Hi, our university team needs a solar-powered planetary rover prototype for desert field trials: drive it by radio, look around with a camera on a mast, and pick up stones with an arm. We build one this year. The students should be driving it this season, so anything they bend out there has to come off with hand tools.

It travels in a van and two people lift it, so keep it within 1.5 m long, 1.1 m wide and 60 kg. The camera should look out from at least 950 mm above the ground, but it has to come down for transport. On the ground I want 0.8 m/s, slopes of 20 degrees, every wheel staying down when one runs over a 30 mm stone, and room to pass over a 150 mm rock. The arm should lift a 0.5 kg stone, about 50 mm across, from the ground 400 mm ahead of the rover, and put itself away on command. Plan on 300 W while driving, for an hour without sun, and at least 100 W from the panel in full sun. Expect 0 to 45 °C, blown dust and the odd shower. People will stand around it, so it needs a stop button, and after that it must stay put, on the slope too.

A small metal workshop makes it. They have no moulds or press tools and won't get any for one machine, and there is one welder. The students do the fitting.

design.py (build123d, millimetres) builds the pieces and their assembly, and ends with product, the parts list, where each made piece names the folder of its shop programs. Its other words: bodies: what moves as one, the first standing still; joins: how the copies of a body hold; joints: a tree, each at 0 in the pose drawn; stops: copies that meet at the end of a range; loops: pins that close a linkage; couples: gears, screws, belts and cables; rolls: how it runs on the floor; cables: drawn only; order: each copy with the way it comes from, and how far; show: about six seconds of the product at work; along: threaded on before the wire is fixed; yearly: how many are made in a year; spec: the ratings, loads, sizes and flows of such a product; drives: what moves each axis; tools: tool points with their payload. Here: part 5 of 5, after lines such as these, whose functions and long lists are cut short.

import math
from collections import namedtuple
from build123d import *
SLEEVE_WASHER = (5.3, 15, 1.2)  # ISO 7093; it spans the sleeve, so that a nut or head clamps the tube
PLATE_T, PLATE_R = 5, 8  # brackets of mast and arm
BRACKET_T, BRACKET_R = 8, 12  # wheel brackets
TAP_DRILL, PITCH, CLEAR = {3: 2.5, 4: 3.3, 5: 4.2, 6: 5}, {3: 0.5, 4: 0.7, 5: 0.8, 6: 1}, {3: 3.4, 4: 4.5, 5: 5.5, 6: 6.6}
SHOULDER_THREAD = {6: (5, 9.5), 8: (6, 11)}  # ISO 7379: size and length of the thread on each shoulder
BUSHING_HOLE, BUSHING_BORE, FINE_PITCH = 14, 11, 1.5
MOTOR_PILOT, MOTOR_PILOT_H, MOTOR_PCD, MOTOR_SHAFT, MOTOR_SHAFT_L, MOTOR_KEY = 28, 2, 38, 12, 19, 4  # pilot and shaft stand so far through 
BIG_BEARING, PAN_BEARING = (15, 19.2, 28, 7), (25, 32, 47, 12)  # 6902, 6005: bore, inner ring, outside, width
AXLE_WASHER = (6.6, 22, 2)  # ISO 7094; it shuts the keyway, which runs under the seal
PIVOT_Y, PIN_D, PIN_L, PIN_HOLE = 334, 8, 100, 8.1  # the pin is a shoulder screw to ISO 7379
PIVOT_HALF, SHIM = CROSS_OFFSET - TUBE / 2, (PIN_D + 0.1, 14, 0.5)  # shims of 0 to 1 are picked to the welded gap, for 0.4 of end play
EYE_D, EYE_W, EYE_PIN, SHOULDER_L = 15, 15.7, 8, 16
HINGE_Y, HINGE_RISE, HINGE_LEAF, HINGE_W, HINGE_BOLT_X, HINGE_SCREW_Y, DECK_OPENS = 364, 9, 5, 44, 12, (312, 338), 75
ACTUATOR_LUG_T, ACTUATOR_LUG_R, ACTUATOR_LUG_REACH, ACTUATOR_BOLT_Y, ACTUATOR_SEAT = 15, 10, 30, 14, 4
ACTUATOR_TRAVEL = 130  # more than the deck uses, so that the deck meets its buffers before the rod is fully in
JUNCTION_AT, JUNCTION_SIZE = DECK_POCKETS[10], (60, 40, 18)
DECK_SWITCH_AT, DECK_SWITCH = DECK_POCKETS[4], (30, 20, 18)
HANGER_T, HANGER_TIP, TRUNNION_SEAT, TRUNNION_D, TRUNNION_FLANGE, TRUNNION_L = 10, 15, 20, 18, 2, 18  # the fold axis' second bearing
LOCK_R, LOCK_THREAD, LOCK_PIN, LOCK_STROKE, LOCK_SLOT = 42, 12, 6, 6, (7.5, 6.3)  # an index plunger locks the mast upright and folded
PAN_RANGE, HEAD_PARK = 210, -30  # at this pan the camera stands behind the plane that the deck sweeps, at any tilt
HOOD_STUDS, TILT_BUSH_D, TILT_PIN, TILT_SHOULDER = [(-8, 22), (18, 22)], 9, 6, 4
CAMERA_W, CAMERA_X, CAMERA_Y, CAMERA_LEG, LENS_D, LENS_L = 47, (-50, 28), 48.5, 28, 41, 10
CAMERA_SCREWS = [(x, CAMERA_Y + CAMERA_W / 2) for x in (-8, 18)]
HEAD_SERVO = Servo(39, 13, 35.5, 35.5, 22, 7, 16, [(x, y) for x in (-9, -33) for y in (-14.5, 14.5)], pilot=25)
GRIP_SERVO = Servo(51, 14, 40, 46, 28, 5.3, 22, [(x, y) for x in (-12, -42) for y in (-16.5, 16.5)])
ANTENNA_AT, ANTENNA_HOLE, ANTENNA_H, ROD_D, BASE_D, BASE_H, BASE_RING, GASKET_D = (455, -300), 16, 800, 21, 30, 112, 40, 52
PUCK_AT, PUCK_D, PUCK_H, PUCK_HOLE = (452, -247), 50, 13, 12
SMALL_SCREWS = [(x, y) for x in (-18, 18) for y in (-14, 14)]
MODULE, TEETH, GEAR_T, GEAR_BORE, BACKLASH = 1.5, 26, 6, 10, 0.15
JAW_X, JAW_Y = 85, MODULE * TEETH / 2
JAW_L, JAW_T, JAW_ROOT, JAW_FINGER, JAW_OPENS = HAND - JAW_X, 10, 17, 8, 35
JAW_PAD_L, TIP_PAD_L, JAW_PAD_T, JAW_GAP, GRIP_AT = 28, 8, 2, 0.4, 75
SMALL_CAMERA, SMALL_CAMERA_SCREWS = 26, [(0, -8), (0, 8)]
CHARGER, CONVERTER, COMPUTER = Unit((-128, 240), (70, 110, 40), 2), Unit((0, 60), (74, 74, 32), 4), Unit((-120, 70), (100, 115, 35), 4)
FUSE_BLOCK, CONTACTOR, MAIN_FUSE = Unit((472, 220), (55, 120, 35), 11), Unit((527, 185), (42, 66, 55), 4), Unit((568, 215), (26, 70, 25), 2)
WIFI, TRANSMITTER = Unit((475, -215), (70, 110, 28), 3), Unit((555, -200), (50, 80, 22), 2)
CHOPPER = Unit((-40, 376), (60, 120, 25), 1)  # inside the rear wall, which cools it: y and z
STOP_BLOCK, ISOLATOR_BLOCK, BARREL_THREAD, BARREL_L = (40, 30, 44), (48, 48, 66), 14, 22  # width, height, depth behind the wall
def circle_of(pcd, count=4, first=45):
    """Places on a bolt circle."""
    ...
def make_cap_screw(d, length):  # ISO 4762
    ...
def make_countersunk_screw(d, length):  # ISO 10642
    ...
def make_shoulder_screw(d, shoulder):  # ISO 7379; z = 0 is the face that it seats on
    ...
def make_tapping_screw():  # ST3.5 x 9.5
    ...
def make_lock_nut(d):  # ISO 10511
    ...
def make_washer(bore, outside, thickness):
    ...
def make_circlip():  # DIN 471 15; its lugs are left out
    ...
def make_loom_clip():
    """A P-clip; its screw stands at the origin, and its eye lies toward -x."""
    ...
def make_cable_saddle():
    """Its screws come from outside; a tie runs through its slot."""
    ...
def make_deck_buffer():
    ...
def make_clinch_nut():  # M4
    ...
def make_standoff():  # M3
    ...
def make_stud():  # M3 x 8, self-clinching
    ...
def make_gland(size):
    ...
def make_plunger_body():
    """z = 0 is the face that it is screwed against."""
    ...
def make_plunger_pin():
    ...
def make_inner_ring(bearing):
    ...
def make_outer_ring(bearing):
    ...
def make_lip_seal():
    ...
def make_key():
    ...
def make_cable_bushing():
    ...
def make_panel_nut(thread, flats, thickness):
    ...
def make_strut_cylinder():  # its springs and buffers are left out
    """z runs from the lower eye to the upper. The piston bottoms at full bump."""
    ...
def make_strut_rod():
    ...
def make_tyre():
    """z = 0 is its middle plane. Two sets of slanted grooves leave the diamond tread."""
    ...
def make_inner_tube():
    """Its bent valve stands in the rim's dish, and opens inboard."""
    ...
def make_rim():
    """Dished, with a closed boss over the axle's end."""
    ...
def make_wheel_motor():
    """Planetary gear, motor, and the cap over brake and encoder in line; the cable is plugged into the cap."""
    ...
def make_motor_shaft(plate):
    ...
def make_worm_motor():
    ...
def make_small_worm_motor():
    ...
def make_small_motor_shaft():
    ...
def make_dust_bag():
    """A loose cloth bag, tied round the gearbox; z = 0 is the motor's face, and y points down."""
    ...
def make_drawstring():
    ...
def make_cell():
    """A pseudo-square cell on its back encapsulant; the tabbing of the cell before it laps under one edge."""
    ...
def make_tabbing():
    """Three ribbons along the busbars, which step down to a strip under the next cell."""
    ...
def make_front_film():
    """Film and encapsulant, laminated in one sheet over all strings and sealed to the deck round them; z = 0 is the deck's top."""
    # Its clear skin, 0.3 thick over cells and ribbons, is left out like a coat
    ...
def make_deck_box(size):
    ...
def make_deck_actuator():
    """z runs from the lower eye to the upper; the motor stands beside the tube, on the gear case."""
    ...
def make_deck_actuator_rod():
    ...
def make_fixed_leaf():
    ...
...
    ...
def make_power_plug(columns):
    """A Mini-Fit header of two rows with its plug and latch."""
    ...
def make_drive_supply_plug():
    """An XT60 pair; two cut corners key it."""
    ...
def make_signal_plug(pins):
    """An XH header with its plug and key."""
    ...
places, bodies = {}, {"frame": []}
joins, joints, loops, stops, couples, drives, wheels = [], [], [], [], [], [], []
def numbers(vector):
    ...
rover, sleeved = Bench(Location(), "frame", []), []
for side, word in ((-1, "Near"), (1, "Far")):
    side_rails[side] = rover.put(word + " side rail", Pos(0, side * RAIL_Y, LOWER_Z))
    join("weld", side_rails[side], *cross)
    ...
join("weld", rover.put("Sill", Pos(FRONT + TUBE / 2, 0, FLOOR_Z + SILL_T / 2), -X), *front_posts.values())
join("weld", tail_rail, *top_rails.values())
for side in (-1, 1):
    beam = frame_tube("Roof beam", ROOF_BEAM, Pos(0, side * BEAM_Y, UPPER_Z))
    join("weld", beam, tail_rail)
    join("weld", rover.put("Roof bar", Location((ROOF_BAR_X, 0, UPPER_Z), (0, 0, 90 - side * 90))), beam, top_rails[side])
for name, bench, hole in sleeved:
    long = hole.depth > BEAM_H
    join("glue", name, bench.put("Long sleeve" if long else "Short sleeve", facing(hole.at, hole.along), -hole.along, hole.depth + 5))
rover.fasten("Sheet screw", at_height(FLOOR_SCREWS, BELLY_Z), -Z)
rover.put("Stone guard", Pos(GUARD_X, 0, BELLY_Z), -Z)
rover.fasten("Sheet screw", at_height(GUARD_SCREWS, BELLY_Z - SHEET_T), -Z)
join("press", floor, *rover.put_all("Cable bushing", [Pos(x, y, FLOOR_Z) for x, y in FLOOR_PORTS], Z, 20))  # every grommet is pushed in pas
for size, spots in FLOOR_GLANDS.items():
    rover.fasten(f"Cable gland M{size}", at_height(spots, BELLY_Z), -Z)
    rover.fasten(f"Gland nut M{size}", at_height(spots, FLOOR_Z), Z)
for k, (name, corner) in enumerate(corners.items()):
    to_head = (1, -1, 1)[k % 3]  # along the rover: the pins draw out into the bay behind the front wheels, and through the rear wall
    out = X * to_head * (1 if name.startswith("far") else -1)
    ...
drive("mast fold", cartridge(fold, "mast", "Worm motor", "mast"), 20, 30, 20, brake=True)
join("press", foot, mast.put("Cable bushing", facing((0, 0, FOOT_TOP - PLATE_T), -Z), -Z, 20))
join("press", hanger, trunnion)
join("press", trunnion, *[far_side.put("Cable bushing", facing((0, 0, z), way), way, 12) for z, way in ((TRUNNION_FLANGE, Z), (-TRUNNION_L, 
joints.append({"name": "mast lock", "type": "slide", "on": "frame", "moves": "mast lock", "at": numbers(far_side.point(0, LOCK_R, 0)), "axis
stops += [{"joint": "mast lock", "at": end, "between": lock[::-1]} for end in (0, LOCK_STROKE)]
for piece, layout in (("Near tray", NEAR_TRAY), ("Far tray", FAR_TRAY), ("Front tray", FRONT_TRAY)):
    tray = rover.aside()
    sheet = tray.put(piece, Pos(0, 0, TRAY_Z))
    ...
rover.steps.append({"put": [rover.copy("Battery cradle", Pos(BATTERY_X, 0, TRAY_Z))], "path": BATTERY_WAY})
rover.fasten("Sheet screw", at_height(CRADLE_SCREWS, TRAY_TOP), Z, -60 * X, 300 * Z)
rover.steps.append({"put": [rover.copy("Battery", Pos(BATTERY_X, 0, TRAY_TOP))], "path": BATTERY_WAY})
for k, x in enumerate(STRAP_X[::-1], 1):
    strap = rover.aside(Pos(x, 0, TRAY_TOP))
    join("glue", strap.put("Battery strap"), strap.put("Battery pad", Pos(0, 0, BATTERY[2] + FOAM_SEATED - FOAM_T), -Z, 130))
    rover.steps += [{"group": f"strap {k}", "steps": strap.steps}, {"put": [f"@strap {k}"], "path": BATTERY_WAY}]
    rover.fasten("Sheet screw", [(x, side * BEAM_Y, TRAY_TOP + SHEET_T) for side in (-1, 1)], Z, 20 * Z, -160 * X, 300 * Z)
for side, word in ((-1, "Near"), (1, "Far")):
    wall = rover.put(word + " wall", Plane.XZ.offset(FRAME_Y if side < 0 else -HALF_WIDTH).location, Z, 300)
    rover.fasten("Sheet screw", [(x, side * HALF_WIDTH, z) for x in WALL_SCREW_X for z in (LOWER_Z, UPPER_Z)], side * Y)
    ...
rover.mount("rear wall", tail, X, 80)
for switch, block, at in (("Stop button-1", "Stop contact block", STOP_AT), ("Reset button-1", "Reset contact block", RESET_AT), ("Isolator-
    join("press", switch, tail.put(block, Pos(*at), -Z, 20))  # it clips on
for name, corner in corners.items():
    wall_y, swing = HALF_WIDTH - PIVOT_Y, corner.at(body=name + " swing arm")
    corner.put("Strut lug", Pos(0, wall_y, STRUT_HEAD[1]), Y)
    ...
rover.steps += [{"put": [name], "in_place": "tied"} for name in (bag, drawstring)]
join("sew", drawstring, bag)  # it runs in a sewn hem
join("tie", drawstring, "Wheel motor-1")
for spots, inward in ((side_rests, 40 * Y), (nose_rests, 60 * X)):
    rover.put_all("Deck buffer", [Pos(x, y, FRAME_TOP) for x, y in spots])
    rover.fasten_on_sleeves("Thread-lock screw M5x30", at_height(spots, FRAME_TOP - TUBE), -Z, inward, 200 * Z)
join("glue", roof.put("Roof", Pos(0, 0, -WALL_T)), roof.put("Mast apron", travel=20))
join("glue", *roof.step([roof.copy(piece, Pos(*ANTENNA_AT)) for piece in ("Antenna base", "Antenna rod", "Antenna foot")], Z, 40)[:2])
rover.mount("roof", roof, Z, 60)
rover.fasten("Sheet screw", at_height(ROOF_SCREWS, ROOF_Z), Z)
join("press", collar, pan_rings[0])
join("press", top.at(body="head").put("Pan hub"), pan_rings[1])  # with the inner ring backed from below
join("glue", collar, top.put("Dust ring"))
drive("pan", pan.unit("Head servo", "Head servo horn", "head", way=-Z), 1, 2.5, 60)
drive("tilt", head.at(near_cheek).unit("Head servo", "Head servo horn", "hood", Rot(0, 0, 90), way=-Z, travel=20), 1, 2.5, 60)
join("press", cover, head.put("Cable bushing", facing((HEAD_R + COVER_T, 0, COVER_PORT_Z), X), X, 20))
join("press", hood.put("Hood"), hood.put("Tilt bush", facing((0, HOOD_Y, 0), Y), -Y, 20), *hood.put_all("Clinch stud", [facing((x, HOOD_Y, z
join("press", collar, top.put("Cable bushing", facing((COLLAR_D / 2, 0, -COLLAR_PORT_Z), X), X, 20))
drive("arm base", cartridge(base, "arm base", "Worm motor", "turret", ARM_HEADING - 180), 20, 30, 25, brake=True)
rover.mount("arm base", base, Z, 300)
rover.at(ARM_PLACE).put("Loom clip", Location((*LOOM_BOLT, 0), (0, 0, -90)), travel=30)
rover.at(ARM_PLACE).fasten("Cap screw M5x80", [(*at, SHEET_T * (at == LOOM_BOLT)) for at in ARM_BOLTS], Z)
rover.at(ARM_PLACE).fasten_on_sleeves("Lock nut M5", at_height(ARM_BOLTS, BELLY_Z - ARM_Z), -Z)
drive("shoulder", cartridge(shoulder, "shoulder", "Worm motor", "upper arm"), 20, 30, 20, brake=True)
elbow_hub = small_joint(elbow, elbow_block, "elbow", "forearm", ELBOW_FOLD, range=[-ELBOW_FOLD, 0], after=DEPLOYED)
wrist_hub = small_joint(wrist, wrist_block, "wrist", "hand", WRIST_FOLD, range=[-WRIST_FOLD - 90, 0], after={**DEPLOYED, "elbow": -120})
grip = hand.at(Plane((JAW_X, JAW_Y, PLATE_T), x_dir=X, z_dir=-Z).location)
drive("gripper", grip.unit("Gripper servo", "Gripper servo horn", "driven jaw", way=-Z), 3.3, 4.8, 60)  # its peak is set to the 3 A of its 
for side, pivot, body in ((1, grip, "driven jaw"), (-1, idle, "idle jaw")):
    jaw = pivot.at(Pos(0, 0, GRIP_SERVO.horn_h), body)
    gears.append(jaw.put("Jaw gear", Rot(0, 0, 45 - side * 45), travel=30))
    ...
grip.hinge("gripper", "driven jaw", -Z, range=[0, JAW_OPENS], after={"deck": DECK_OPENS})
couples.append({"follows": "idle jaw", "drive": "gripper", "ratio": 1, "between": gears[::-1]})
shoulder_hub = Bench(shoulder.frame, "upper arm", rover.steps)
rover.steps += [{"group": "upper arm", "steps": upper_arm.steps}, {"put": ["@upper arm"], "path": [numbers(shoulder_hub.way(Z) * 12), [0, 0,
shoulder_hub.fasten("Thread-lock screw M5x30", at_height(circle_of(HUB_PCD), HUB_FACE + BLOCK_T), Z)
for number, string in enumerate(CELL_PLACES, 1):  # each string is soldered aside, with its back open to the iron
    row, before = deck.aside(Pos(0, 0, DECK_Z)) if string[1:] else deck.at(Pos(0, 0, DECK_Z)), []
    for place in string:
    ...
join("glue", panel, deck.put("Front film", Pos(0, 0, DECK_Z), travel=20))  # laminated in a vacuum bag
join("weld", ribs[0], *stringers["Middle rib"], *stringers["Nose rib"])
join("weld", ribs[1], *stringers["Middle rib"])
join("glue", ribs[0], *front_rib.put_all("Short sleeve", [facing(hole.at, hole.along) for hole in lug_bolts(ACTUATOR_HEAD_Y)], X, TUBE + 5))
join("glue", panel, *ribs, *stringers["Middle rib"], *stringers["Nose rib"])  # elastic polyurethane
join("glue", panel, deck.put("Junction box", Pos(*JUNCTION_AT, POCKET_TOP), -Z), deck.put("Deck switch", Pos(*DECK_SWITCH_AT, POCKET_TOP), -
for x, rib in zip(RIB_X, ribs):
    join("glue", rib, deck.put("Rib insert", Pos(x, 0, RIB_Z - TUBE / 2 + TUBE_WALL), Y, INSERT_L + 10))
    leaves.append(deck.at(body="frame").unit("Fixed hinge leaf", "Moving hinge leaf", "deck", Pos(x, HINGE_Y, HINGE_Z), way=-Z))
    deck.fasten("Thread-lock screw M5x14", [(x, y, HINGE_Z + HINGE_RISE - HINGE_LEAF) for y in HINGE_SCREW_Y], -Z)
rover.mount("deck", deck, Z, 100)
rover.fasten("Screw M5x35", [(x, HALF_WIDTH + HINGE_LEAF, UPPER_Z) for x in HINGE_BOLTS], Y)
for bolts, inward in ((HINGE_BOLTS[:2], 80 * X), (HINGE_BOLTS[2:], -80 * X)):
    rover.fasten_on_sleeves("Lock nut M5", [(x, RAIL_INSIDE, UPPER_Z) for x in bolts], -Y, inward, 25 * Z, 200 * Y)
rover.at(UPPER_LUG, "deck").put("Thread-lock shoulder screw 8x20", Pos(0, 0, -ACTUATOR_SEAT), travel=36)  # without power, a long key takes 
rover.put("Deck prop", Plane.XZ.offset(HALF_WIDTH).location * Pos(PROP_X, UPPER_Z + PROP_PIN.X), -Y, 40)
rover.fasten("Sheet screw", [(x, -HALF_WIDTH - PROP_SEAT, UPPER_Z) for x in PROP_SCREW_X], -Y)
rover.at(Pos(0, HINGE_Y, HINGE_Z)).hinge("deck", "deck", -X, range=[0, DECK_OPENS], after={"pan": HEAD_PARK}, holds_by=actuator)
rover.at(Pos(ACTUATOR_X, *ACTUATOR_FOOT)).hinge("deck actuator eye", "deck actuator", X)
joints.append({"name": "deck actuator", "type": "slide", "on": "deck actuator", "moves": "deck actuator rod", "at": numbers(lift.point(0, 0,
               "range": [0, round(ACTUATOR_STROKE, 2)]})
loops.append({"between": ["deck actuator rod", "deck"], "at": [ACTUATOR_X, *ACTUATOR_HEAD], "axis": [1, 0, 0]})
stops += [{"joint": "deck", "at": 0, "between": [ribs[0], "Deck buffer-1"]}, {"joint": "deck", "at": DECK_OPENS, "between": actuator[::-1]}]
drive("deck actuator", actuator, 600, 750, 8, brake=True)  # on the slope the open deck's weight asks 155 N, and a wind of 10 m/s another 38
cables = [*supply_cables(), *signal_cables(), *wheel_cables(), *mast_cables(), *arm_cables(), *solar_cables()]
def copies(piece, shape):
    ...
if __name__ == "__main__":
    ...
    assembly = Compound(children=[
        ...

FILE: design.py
        *copies("Thread-lock cap screw M4x65", make_cap_screw(4, 65)),  # Thread-lock cap screw M4x65
        *copies("Thread-lock cap screw M4x70", make_cap_screw(4, 70)),  # Thread-lock cap screw M4x70
        *copies("Cap screw M5x12", make_cap_screw(5, 12)),  # Cap screw M5x12
        *copies("Cap screw M5x80", make_cap_screw(5, 80)),  # Cap screw M5x80
        *copies("Thread-lock countersunk screw M3x10", make_countersunk_screw(3, 10)),  # Thread-lock countersunk screw M3x10
        *copies("Sheet screw", make_tapping_screw()),  # Sheet screw
        *copies("Lock nut M3", make_lock_nut(3)),  # Lock nut M3
        *copies("Lock nut M4", make_lock_nut(4)),  # Lock nut M4
        *copies("Lock nut M5", make_lock_nut(5)),  # Lock nut M5
        *copies("Clinch stud", make_stud()),  # Clinch stud
        *copies("Cable gland M12", make_gland(12)),  # Cable gland M12
        *copies("Cable gland M16", make_gland(16)),  # Cable gland M16
        *copies("Clinch nut", make_clinch_nut()),  # Clinch nut
        *copies("Standoff", make_standoff()),  # Standoff
        *copies("Bearing 6902 outer ring", make_outer_ring(BIG_BEARING)),  # Bearing 6902 outer ring
        *copies("Bearing 6902 inner ring", make_inner_ring(BIG_BEARING)),  # Bearing 6902 inner ring
        *copies("Bearing 6005 outer ring", make_outer_ring(PAN_BEARING)),  # Bearing 6005 outer ring
        *copies("Bearing 6005 inner ring", make_inner_ring(PAN_BEARING)),  # Bearing 6005 inner ring
        *copies("Axle washer", make_washer(*AXLE_WASHER)),  # Axle washer
        *copies("Sleeve washer", make_washer(*SLEEVE_WASHER)),  # Sleeve washer
        *copies("Shim", make_washer(*SHIM)),  # Shim
        *copies("Hinge pin", make_shoulder_screw(PIN_D, PIN_L)),  # Hinge pin
        *copies("Thread-lock shoulder screw 8x16", make_shoulder_screw(EYE_PIN, SHOULDER_L)),  # Thread-lock shoulder screw 8x16
        *copies("Thread-lock shoulder screw 8x20", make_shoulder_screw(EYE_PIN, SHOULDER_L + ACTUATOR_SEAT)),  # Thread-lock shoulder screw 8x20
        *copies("Thread-lock shoulder screw 6x4", make_shoulder_screw(TILT_PIN, TILT_SHOULDER)),  # Thread-lock shoulder screw 6x4
        *copies("Gland nut M12", make_panel_nut(12, 17, 5)),  # Gland nut M12
        *copies("Gland nut M16", make_panel_nut(16, 22, 5)),  # Gland nut M16
        *copies("Index plunger", make_plunger_body()),  # Index plunger
        *copies("Index plunger pin", make_plunger_pin()),  # Index plunger pin
        *copies("Hub key", make_key()),  # Hub key
        *copies("Lip seal", make_lip_seal()),  # Lip seal
        *copies("Circlip", make_circlip()),  # Circlip
        *copies("Loom clip", make_loom_clip()),  # Loom clip
        *copies("Cable saddle", make_cable_saddle()),  # Cable saddle
        *copies("Deck buffer", make_deck_buffer()),  # Deck buffer
        *copies("Cable bushing", make_cable_bushing()),  # Cable bushing
        *copies("Spring strut", make_strut_cylinder()),  # Spring strut
        *copies("Spring strut rod", make_strut_rod()),  # Spring strut rod
        *copies("Rim", make_rim()),  # Rim
        *copies("Tyre", make_tyre()),  # Tyre
        *copies("Inner tube", make_inner_tube()),  # Inner tube
        *copies("Wheel motor", make_wheel_motor()),  # Wheel motor
        *copies("Wheel motor shaft", make_motor_shaft(BRACKET_T)),  # Wheel motor shaft
        *copies("Worm motor", make_worm_motor()),  # Worm motor
        *copies("Worm motor shaft", make_motor_shaft(PLATE_T)),  # Worm motor shaft
        *copies("Small worm motor", make_small_worm_motor()),  # Small worm motor
        *copies("Small worm motor shaft", make_small_motor_shaft()),  # Small worm motor shaft
        *copies("Head servo", make_servo(HEAD_SERVO)),  # Head servo
        *copies("Head servo horn", make_horn(HEAD_SERVO)),  # Head servo horn
        *copies("Gripper servo", make_servo(GRIP_SERVO)),  # Gripper servo
        *copies("Gripper servo horn", make_horn(GRIP_SERVO)),  # Gripper servo horn
        *copies("Dust bag", make_dust_bag()),  # Dust bag
        *copies("Drawstring", make_drawstring()),  # Drawstring
        *copies("Solar cell", make_cell()),  # Solar cell
        *copies("Cell tabbing", make_tabbing()),  # Cell tabbing
        *copies("Front film", make_front_film()),  # Front film
        *copies("Junction box", make_deck_box(JUNCTION_SIZE)),  # Junction box
        *copies("Deck switch", make_deck_box(DECK_SWITCH)),  # Deck switch
        *copies("Fixed hinge leaf", make_fixed_leaf()),  # Fixed hinge leaf
        *copies("Moving hinge leaf", make_moving_leaf()),  # Moving hinge leaf
        *copies("Deck actuator", make_deck_actuator()),  # Deck actuator
        *copies("Deck actuator rod", make_deck_actuator_rod()),  # Deck actuator rod
        *copies("Main camera", make_main_camera()),  # Main camera
        *copies("Camera lens", make_lens()),  # Camera lens
        *copies("Small camera", make_small_camera()),  # Small camera
        *copies("Antenna base", make_antenna_base()),  # Antenna base
        *copies("Antenna foot", make_antenna_foot()),  # Antenna foot
        *copies("Antenna rod", make_antenna_rod()),  # Antenna rod
        *copies("Antenna nut", make_panel_nut(ANTENNA_HOLE, 19, 4)),  # Antenna nut
        *copies("GPS antenna", make_gps_puck()),  # GPS antenna
        *copies("Panel nut M12", make_panel_nut(PUCK_HOLE, 16, 3)),  # Panel nut M12
        *copies("Video antenna", make_video_antenna()),  # Video antenna
        *copies("Whip nut", make_panel_nut(9.5, 13, 3)),  # Whip nut
        *copies("Stop button", make_stop_button()),  # Stop button
        *copies("Reset button", make_reset_button()),  # Reset button
        *copies("Charging socket", make_charging_socket()),  # Charging socket
        *copies("Isolator", make_isolator()),  # Isolator
        *copies("Stop contact block", make_contact_block(STOP_BLOCK)),  # Stop contact block
        *copies("Reset contact block", make_contact_block(STOP_BLOCK)),  # Reset contact block
        *copies("Isolator contact block", make_contact_block(ISOLATOR_BLOCK)),  # Isolator contact block
        *copies("Panel nut M22", make_panel_nut(22, 27, 5)),  # Panel nut M22
        *copies("Fan", make_fan()),  # Fan
        *copies("Battery", make_battery()),  # Battery
        *copies("Solar charger", make_cased_unit(CHARGER)),  # Solar charger
        *copies("Converter", make_cased_unit(CONVERTER)),  # Converter
        *copies("Computer", make_cased_unit(COMPUTER)),  # Computer
        *copies("Fuse block", make_cased_unit(FUSE_BLOCK)),  # Fuse block
        *copies("Contactor", make_cased_unit(CONTACTOR)),  # Contactor
        *copies("Main fuse", make_cased_unit(MAIN_FUSE)),  # Main fuse
        *copies("Brake chopper", make_cased_unit(CHOPPER)),  # Brake chopper
        *copies("Wi-Fi unit", make_cased_unit(WIFI)),  # Wi-Fi unit
        *copies("Video transmitter", make_cased_unit(TRANSMITTER)),  # Video transmitter
        *copies("Motor plug", make_power_plug(4)),  # Motor plug
        *copies("Drive supply plug", make_drive_supply_plug()),  # Drive supply plug
        *copies("Supply plug", make_power_plug(2)),  # Supply plug
        *copies("Stop plug", make_power_plug(1)),  # Stop plug
        *copies("Bus plug", make_signal_plug(4)),  # Bus plug
        *copies("Drive bus plug", make_signal_plug(5)),  # Drive bus plug
        *copies("Video plug", make_signal_plug(3)),  # Video plug
        *copies("Two-pole plug", make_signal_plug(2)),  # Two-pole plug
    ])


def made(piece, material, finish="aluminium"):
    return {"folder": piece.lower().replace(" ", "_"), "material": material, "finish": finish}


def bought(name, finish, material, grams, **more):
    return {"bought": name, "finish": finish, "material": material, "grams": grams, **more}


def thread(d, start, end, male=False, pitch=None):
    return {"male": male, "d": d, "pitch": pitch or PITCH[d], "from": list(start), "to": list(end)}


def tapped_face(points, d, start, end):
    return [thread(d, (x, y, start), (x, y, end)) for x, y in points]


def shoulder_thread(d):
    size, length = SHOULDER_THREAD[d]
    return [thread(size, (0, 0, 0), (0, 0, -length), male=True)]


TUBING, SHEET, BAR = "aluminium 6063-T6", "aluminium 5052-H32", "aluminium 6061-T6"
STRUT = "damped spring strut 15/6 with 8 mm eyes and end buffers, stroke 53, main spring 3 N/mm with adjustable preload, 38 N at 251 long, helper spring 3 N at full length"
PLUNGER = "sprung index plunger with rest position and signal contact, pin 6, M12 x 1.5"
WHEEL = "pneumatic wheel 10 x 3, diamond tread, inner tube with bent valve, glass-filled nylon rim"
WHEEL_MOTOR = "planetary gear motor 24 V 90 W, 100:1, 75 rpm, 7.5 N m, with spring-applied brake 0.2 N m, encoder, suppression capacitors and keyed plug"
WORM_MOTOR = "self-locking worm gear motor 24 V 30 W, 900:1, stall 45 N m, rated 20 N m, with absolute output encoder and suppression capacitors"

SMALL_MOTOR = "self-locking worm gear motor 24 V 15 W, 600:1, stall 18 N m, rated 8 N m, with absolute output encoder and suppression capacitors"
SMALL_SERVO = "RS-485 bus servo 12 V, 193:1, 2.5 N m, with multi-turn encoder and captive steel nuts"
LARGE_SERVO = "RS-485 bus servo 12 V, 225:1, stall 8.4 N m, with encoder and captive steel nuts"
SOLAR_CELL = "monocrystalline solar cell 156 mm, 0.5 V 5 W, tabbed"
HINGE = "aluminium hinge 44 wide, with a 10 mm pin in plastic bushes"
ACTUATOR = f"self-locking linear actuator 24 V 20 W, stroke {ACTUATOR_TRAVEL}, rated 600 N, 8 mm/s, holds 1000 N, with 8 mm eyes, end switches, absolute encoder and suppression capacitors"
STOP_BUTTON = "latching emergency stop button 22 mm, 24 V 10 A"
RESET_BUTTON = "flush push button 22 mm, 24 V 3 A"
ISOLATOR = "two-pole battery and solar isolator switch 22 mm, 48 V 63 A"
CAMERA = "CCD zoom camera 12 V 3 W"
ANTENNA = "2.4 GHz rod antenna with N bulkhead base"
MOTOR_THREADS = tapped_face(circle_of(MOTOR_PCD), 4, 0, -10)
BARREL_MALE = thread(22, (0, 0, 0), (0, 0, -BARREL_THREAD), male=True, pitch=1)

product = {
    "name": "Copernicus solar-powered planetary rover prototype",
    "yearly": 1,
    "pieces": {
        **{piece: made(piece, TUBING) for piece in ("Cross tube", "Second cross tube", "Rear cross tube", "Near side rail", "Far side rail", "Near top rail", "Far top rail",
           "Lower nose rail", "Upper nose rail", "Post", "Front post", "Arm beam", "Keel", "Tail rail", "Roof beam", "Roof bar", "Sill", "Short sleeve", "Long sleeve",
           "Front rib", "Deck rib", "Middle rib", "Nose rib", "Mast tube", "Upper arm tube", "Forearm tube")},
        **{piece: made(piece, SHEET) for piece in ("Floor", "Near wall", "Far wall", "Nose wall", "Rear wall", "Roof", "Stone guard", "Wheel bracket", "Mast plate",
           "Mast foot", "Head cover", "Hood", "Camera bracket", "Arm plate", "Turret", "Near tray", "Far tray", "Front tray", "Antenna doubler",
           "Mast hanger", "Battery cradle", "Battery strap", "Deck prop", "Nose strip", "Side strip", "Post cover")},
        **{piece: made(piece, BAR) for piece in ("Swing arm", "Strut lug", "Bearing housing", "Actuator lug", "Rib insert", "Stop post", "Mast plug", "Mast collar",
           "Pan plate", "Pan hub", "Head base", "Near cheek", "Far cheek", "Shoulder block", "Root block", "Joint block", "Palm", "Jaw", "Head sleeve", "Tip sleeve",
           "Bearing spacer", "Joint spacer")},
        **{piece: made(piece, "aluminium 7075-T6") for piece in ("Hub", "Link hub")},
        "Axle": made("Axle", "alloy steel 42CrMo4", "zinc steel"),
        **{piece: made(piece, "acetal (POM)", "white plastic") for piece in ("Swing bush", "Tilt bush")},
        **{piece: made(piece, "rubber EPDM", "black rubber") for piece in ("Jaw pad", "Tip pad")},
        "Mast apron": made("Mast apron", "rubber EPDM", "#b4b4ae rubber"),
        **{piece: made(piece, "PA12", "grey plastic") for piece in ("Drive cover", "Controller cover")},
        "Deck": made("Deck", "plywood", "#f1ece0 paint"),
        "Dust ring": made("Dust ring", "felt", "grey felt"),
        **{piece: made(piece, "foam", "black foam") for piece in ("Battery pad", "Near front cable seal", "Near rear cable seal", "Far front cable seal", "Far rear cable seal",
           "Controller front cable seal", "Controller rear cable seal")},
        "Jaw gear": made("Jaw gear", "brass C360", "brass"),
        **{piece: made(piece, "phosphor bronze", "bronze") for piece in ("Idler hub", "Trunnion")},
        **{piece: made(piece, "FR4", "green plastic") for piece in ("Drive board", "Controller board")},
        "Thread-lock screw M3x6": {"bought": "ISO7380 M3x6", "finish": "stainless steel"},
        "Thread-lock screw M3x8": {"bought": "ISO7380 M3x8", "finish": "stainless steel"},
        "Thread-lock screw M3x10": {"bought": "ISO7380 M3x10", "finish": "stainless steel"},
        "Thread-lock screw M3x20": {"bought": "ISO7380 M3x20", "finish": "stainless steel"},
        "Thread-lock screw M3x30": {"bought": "ISO7380 M3x30", "finish": "stainless steel"},
        "Thread-lock screw M4x8": {"bought": "ISO7380 M4x8", "finish": "stainless steel"},
        "Thread-lock screw M4x12": {"bought": "ISO7380 M4x12", "finish": "stainless steel"},
        "Thread-lock screw M4x30": {"bought": "ISO7380 M4x30", "finish": "stainless steel"},
        "Thread-lock screw M5x6": {"bought": "ISO7380 M5x6", "finish": "stainless steel"},
        "Thread-lock screw M5x14": {"bought": "ISO7380 M5x14", "finish": "stainless steel"},
        "Thread-lock screw M5x30": {"bought": "ISO7380 M5x30", "finish": "stainless steel"},
        "Thread-lock screw M6x12": {"bought": "ISO7380 M6x12", "finish": "stainless steel"},
        "Thread-lock screw M6x16": {"bought": "ISO7380 M6x16", "finish": "stainless steel"},
        "Screw M4x12": {"bought": "ISO7380 M4x12", "finish": "stainless steel"},
        "Screw M4x35": {"bought": "ISO7380 M4x35", "finish": "stainless steel"},
        "Screw M5x35": {"bought": "ISO7380 M5x35", "finish": "stainless steel"},
        "Thread-lock cap screw M4x65": {"bought": "ISO4762 M4x65", "finish": "stainless steel"},
        "Thread-lock cap screw M4x70": {"bought": "ISO4762 M4x70", "finish": "stainless steel"},
        "Cap screw M5x12": {"bought": "ISO4762 M5x12", "finish": "stainless steel"},
        "Cap screw M5x80": {"bought": "ISO4762 M5x80", "finish": "stainless steel"},
        "Thread-lock countersunk screw M3x10": {"bought": "ISO10642 M3x10", "finish": "stainless steel"},
        "Sheet screw": {"bought": "TAPPING 3.5x9.5", "finish": "stainless steel"},
        "Lock nut M3": {"bought": "ISO10511 M3", "finish": "stainless steel"},
        "Lock nut M4": {"bought": "ISO10511 M4", "finish": "stainless steel"},
        "Lock nut M5": {"bought": "ISO7040 M5", "finish": "stainless steel"},
        "Clinch stud": {"bought": "STUD M3x8"},
        "Cable gland M12": {"bought": "GLAND M12"},
        "Cable gland M16": {"bought": "GLAND M16"},
        "Clinch nut": {"bought": "CLINCH M4"},
        "Standoff": {"bought": "STANDOFF M3x8"},
        "Bearing 6902 outer ring": {"bought": "BEARING 6902"},
        "Bearing 6902 inner ring": {"bought": "BEARING 6902"},
        "Bearing 6005 outer ring": {"bought": "BEARING 6005"},
        "Bearing 6005 inner ring": {"bought": "BEARING 6005"},
        "Axle washer": bought("extra large washer ISO 7094 6", "stainless steel", "stainless steel", 5.4),
        "Sleeve washer": bought("large washer ISO 7093 5", "stainless steel", "stainless steel", 1.5),
        "Shim": bought("shim washer DIN 988 8 x 14, 0.1 to 1 as needed", "stainless steel", "stainless steel", 0.4),
        "Hinge pin": bought("shoulder screw ISO 7379 8 x 100, M6, with thread lock", "stainless steel", "stainless steel", 46, threads=shoulder_thread(PIN_D)),
        "Thread-lock shoulder screw 8x16": bought("shoulder screw ISO 7379 8 x 16, M6", "stainless steel", "stainless steel", 14, threads=shoulder_thread(EYE_PIN)),
        "Thread-lock shoulder screw 8x20": bought("shoulder screw ISO 7379 8 x 20, M6", "stainless steel", "stainless steel", 16, threads=shoulder_thread(EYE_PIN)),
        "Thread-lock shoulder screw 6x4": bought("shoulder screw 6 x 4, M5", "stainless steel", "stainless steel", 5, threads=shoulder_thread(TILT_PIN)),
        "Gland nut M12": bought("gland lock nut M12 x 1.5", "black plastic", "PA6", 1, threads=[thread(12, (0, 0, 0), (0, 0, 5), pitch=FINE_PITCH)]),
        "Gland nut M16": bought("gland lock nut M16 x 1.5", "black plastic", "PA6", 1, threads=[thread(16, (0, 0, 0), (0, 0, 5), pitch=FINE_PITCH)]),
        "Index plunger": bought(PLUNGER, "stainless steel", "stainless steel", 19, threads=[thread(LOCK_THREAD, (0, 0, 0), (0, 0, -HANGER_T), male=True, pitch=FINE_PITCH)]),
        "Index plunger pin": bought(PLUNGER, "black plastic", "stainless steel", 15),
        "Hub key": bought("parallel key DIN 6885 A 5 x 5 x 16", "stainless steel", "stainless steel", 2.9),
        "Lip seal": bought("shaft seal 22 x 28 x 4, NBR", "black rubber", "rubber NBR", 2),
        "Circlip": bought("circlip DIN 471 15 x 1", "blackened steel", "spring steel", 0.7, flexible=True),
        "Loom clip": bought("P-clip 13 mm, M5", "stainless steel", "stainless steel", 6),
        "Cable saddle": bought("cable tie saddle for two ST3.5 screws", "black plastic", "PA6", 2),
        "Deck buffer": bought("rubber buffer 20 x 30 with M5 insert", "black rubber", "rubber EPDM", 16, threads=tapped_face([(0, 0)], 5, 0, 12)),
        "Cable bushing": bought("cable grommet for a 14 mm hole", "black rubber", "rubber EPDM", 0.6),
        "Spring strut": bought(STRUT, "silver paint", "steel", 65),
        "Spring strut rod": bought(STRUT, "chrome", "steel", 40),
        "Rim": bought(WHEEL, "black plastic", "PA6-GF30", 250),
        "Tyre": bought(WHEEL, "black rubber", "rubber NR", 620),
        "Inner tube": bought(WHEEL, "black rubber", "rubber", 110),
        "Wheel motor": bought(WHEEL_MOTOR, "#26282b paint", "steel", 960, threads=MOTOR_THREADS),
        "Wheel motor shaft": bought(WHEEL_MOTOR, "steel", "steel", 41),
        "Worm motor": bought(WORM_MOTOR, "#26282b paint", "steel", 820, threads=MOTOR_THREADS),
        "Worm motor shaft": bought(WORM_MOTOR, "steel", "steel", 39),
        "Small worm motor": bought(SMALL_MOTOR, "dark grey paint", "zinc", 370, threads=tapped_face(SMALL_SCREWS, 4, 0, -10)),
        "Small worm motor shaft": bought(SMALL_MOTOR, "steel", "steel", 19),
        "Head servo": bought(SMALL_SERVO, "black plastic", "PA6-GF30", 66, threads=tapped_face(HEAD_SERVO.screws, 3, 0, -7)),
        "Head servo horn": bought(SMALL_SERVO, "aluminium", "aluminium", 8, threads=tapped_face(circle_of(HEAD_SERVO.pcd), 3, HEAD_SERVO.horn_h, 0.3)),
        "Gripper servo": bought(LARGE_SERVO, "black plastic", "PA6-GF30", 145, threads=tapped_face(GRIP_SERVO.screws, 3, 0, -7)),
        "Gripper servo horn": bought(LARGE_SERVO, "aluminium", "aluminium", 8, threads=tapped_face(circle_of(GRIP_SERVO.pcd), 3, GRIP_SERVO.horn_h, 0.3)),
        "Dust bag": bought("drawstring dust bag, nylon cloth", "#c9ced8 fabric", "fabric", 20),
        "Drawstring": bought("nylon cord 2 mm", "white fabric", "nylon cord", 0.5),
        "Solar cell": bought(SOLAR_CELL, "#16246b plastic", "silicon", 14),
        "Cell tabbing": bought(SOLAR_CELL, "tin", "copper", 2),
        "Front film": bought("clear ETFE front film with EVA encapsulant, cut to size", "#f4f2ea plastic", "ETFE", 260),
        "Junction box": bought("solar junction box with six terminals and five bypass diodes, 15 A", "black plastic", "PC", 50),
        "Deck switch": bought("sealed tilt switch that closes past 65 degrees, 24 V 0.1 A", "black plastic", "PA6", 12),
        "Fixed hinge leaf": bought(HINGE, "aluminium", "aluminium", 65),
        "Moving hinge leaf": bought(HINGE, "aluminium", "aluminium", 25),
        "Deck actuator": bought(ACTUATOR, "aluminium", "aluminium", 400),
        "Deck actuator rod": bought(ACTUATOR, "stainless steel", "stainless steel", 110),
        "Main camera": bought(CAMERA, "aluminium", "aluminium", 150, threads=[thread(3, (0, CAMERA_W / 2, CAMERA_X[0] - x), (0, CAMERA_W / 2 - 7, CAMERA_X[0] - x)) for x, _ in CAMERA_SCREWS]),
        "Camera lens": bought(CAMERA, "black glass", "glass", 15),
        "Small camera": bought("cased CCD camera 12 V 1 W, 26 mm", "black paint", "aluminium", 30, threads=tapped_face(SMALL_CAMERA_SCREWS, 3, 0, 7)),
        "Antenna base": bought(ANTENNA, "chrome", "aluminium", 150, threads=[thread(ANTENNA_HOLE, (0, 0, 0), (0, 0, -22), male=True, pitch=1.06)]),
        "Antenna foot": bought(ANTENNA, "black rubber", "rubber EPDM", 15),
        "Antenna rod": bought(ANTENNA, "white plastic", "glass fibre", 170),
        "Antenna nut": bought("N bulkhead nut 5/8-24", "nickel", "brass", 4, threads=[thread(ANTENNA_HOLE, (0, 0, 0), (0, 0, 4), pitch=1.06)]),
        "GPS antenna": bought("GPS receiver puck 5 V 0.3 W, M12 stud", "#a3a399 plastic", "ASA", 45, threads=[thread(PUCK_HOLE, (0, 0, 0), (0, 0, -12), male=True, pitch=1)]),
        "Panel nut M12": bought("panel nut M12 x 1", "nickel", "brass", 3, threads=[thread(PUCK_HOLE, (0, 0, 0), (0, 0, 3), pitch=1)]),
        "Video antenna": bought("elbow whip antenna for the video link, BNC bulkhead", "black rubber", "TPE", 30, threads=[thread(9.5, (0, 0, 0), (0, 0, -12), male=True, pitch=0.79)]),
        "Whip nut": bought("BNC bulkhead nut 3/8-32", "nickel", "brass", 2, threads=[thread(9.5, (0, 0, 0), (0, 0, 3), pitch=0.79)]),
        "Stop button": bought(STOP_BUTTON, "red plastic", "PA6", 30, threads=[BARREL_MALE]),
        "Reset button": bought(RESET_BUTTON, "blue plastic", "PA6", 15, threads=[BARREL_MALE]),
        "Charging socket": bought("keyed two-pole charging socket 22 mm with cap, 32 V 15 A", "black plastic", "PA6", 20, threads=[BARREL_MALE]),
        "Isolator": bought(ISOLATOR, "black plastic", "PA6", 25, threads=[BARREL_MALE]),
        "Stop contact block": bought(STOP_BUTTON, "grey plastic", "PA6", 25),
        "Reset contact block": bought(RESET_BUTTON, "grey plastic", "PA6", 15),
        "Isolator contact block": bought(ISOLATOR, "grey plastic", "PA6", 130),
        "Panel nut M22": bought("panel nut M22 x 1", "black plastic", "PA6", 2, threads=[thread(22, (0, 0, 0), (0, 0, 5), pitch=1)]),
        "Fan": bought("fan 60 x 25 with dust filter, 12 V 1.5 W", "black plastic", "PBT-GF30", 55),
        "Battery": bought("LiFePO4 battery 25.6 V 16 Ah in a sealed case, with 60 A BMS protection and thermistor", "#1d4f9c plastic", "ABS", 3850),
        "Solar charger": bought("boosting MPPT solar charger, 10 to 22 V 12 A in, 29.2 V out, 150 W", "#1f6fc0 paint", "aluminium", 280),
        "Converter": bought("DC-DC converter 24 V to 12 V 10 A", "aluminium", "aluminium", 260),
        "Computer": bought("fanless computer 12 V 8 W with accelerometer", "dark grey paint", "aluminium", 330),
        "Fuse block": bought("eight-way blade fuse block with two feeds and a negative bus, 32 V 100 A", "black plastic", "PA6", 160),
        "Contactor": bought("contactor 48 V 80 A, coil 12 V 3 W", "grey plastic", "PA6", 150),
        "Main fuse": bought("fuse holder with MIDI fuse 32 V 60 A", "black plastic", "PA6", 45),
        "Brake chopper": bought("brake chopper (shunt regulator) 30.5 V with its resistor of 2.2 ohms, 100 W, with thermal cut-out", "aluminium", "aluminium", 230),
        "Wi-Fi unit": bought("Wi-Fi bridge 2.4 GHz, 12 V 6 W, external antenna", "white plastic", "PA6", 160),
        "Video transmitter": bought("analogue video transmitter 12 V 5 W, external antenna", "aluminium", "aluminium", 90),
        "Motor plug": bought("Mini-Fit Jr header and keyed plug, 8 pole, 9 A", "white plastic", "PA6", 6),
        "Drive supply plug": bought("XT60 header and keyed plug, 2 pole, 30 A, solder cups for 4 mm2", "yellow plastic", "PA6", 7),
        "Supply plug": bought("Mini-Fit Jr header and keyed plug, 4 pole, 2 x 9 A", "white plastic", "PA6", 4),
        "Stop plug": bought("Mini-Fit Jr header and keyed plug, 2 pole, 9 A", "white plastic", "PA6", 2),
        "Bus plug": bought("XH header and keyed plug, 4 pole, 3 A", "white plastic", "PA6", 1),
        "Drive bus plug": bought("XH header and keyed plug, 5 pole, 3 A", "white plastic", "PA6", 1),
        "Video plug": bought("XH header and keyed plug, 3 pole, 3 A", "white plastic", "PA6", 1),
        "Two-pole plug": bought("XH header and keyed plug, 2 pole, 3 A", "white plastic", "PA6", 1),
    },
    "bodies": bodies,
    "joins": joins,
    "joints": joints,
    "loops": loops,
    "stops": stops,
    "couples": couples,
    "drives": drives,
    "rolls": {"along": [-1, 0, 0], "wheels": wheels},
    "tools": [{"on": "Jaw pad-1", "at": numbers(grip.point(GRIP_AT, JAW_Y, GRIP_SERVO.horn_h + GEAR_T + JAW_T / 2)), "payload_kg": 0.5}],
    "cables": cables,
    "order": rover.steps,
    "show": [
        {"move": {"roll": 500, "pan": HEAD_PARK, "tilt": -20}, "seconds": 1.2},
        {"move": {"deck": DECK_OPENS, "mast lock": LOCK_STROKE, "tilt": 0}, "seconds": 0.8},
        {"move": {"shoulder": 90}, "seconds": 0.7},
        {"move": {"arm base": -150, "mast fold": 45}, "seconds": 0.9},
        {"move": {"elbow": -110, "wrist": -70, "mast fold": 0}, "seconds": 0.8},
        {"move": {"shoulder": -5, "wrist": -55, "gripper": JAW_OPENS, "mast lock": 0}, "seconds": 0.9},
        {"move": {"deck": 0}, "seconds": 0.8},
        {"move": {"gripper": 8, "pan": 0, "tilt": -40}, "seconds": 0.5},
        {"move": {"shoulder": 70, "pan": 50, "tilt": 0, "roll": 0}, "seconds": 1.2},
    ],
    "spec": {"grams": 48000, "volts": 25.6, "watts": 300, "run_hours": 1, "use": "vehicle, outdoor", "celsius": [0, 45]},
}
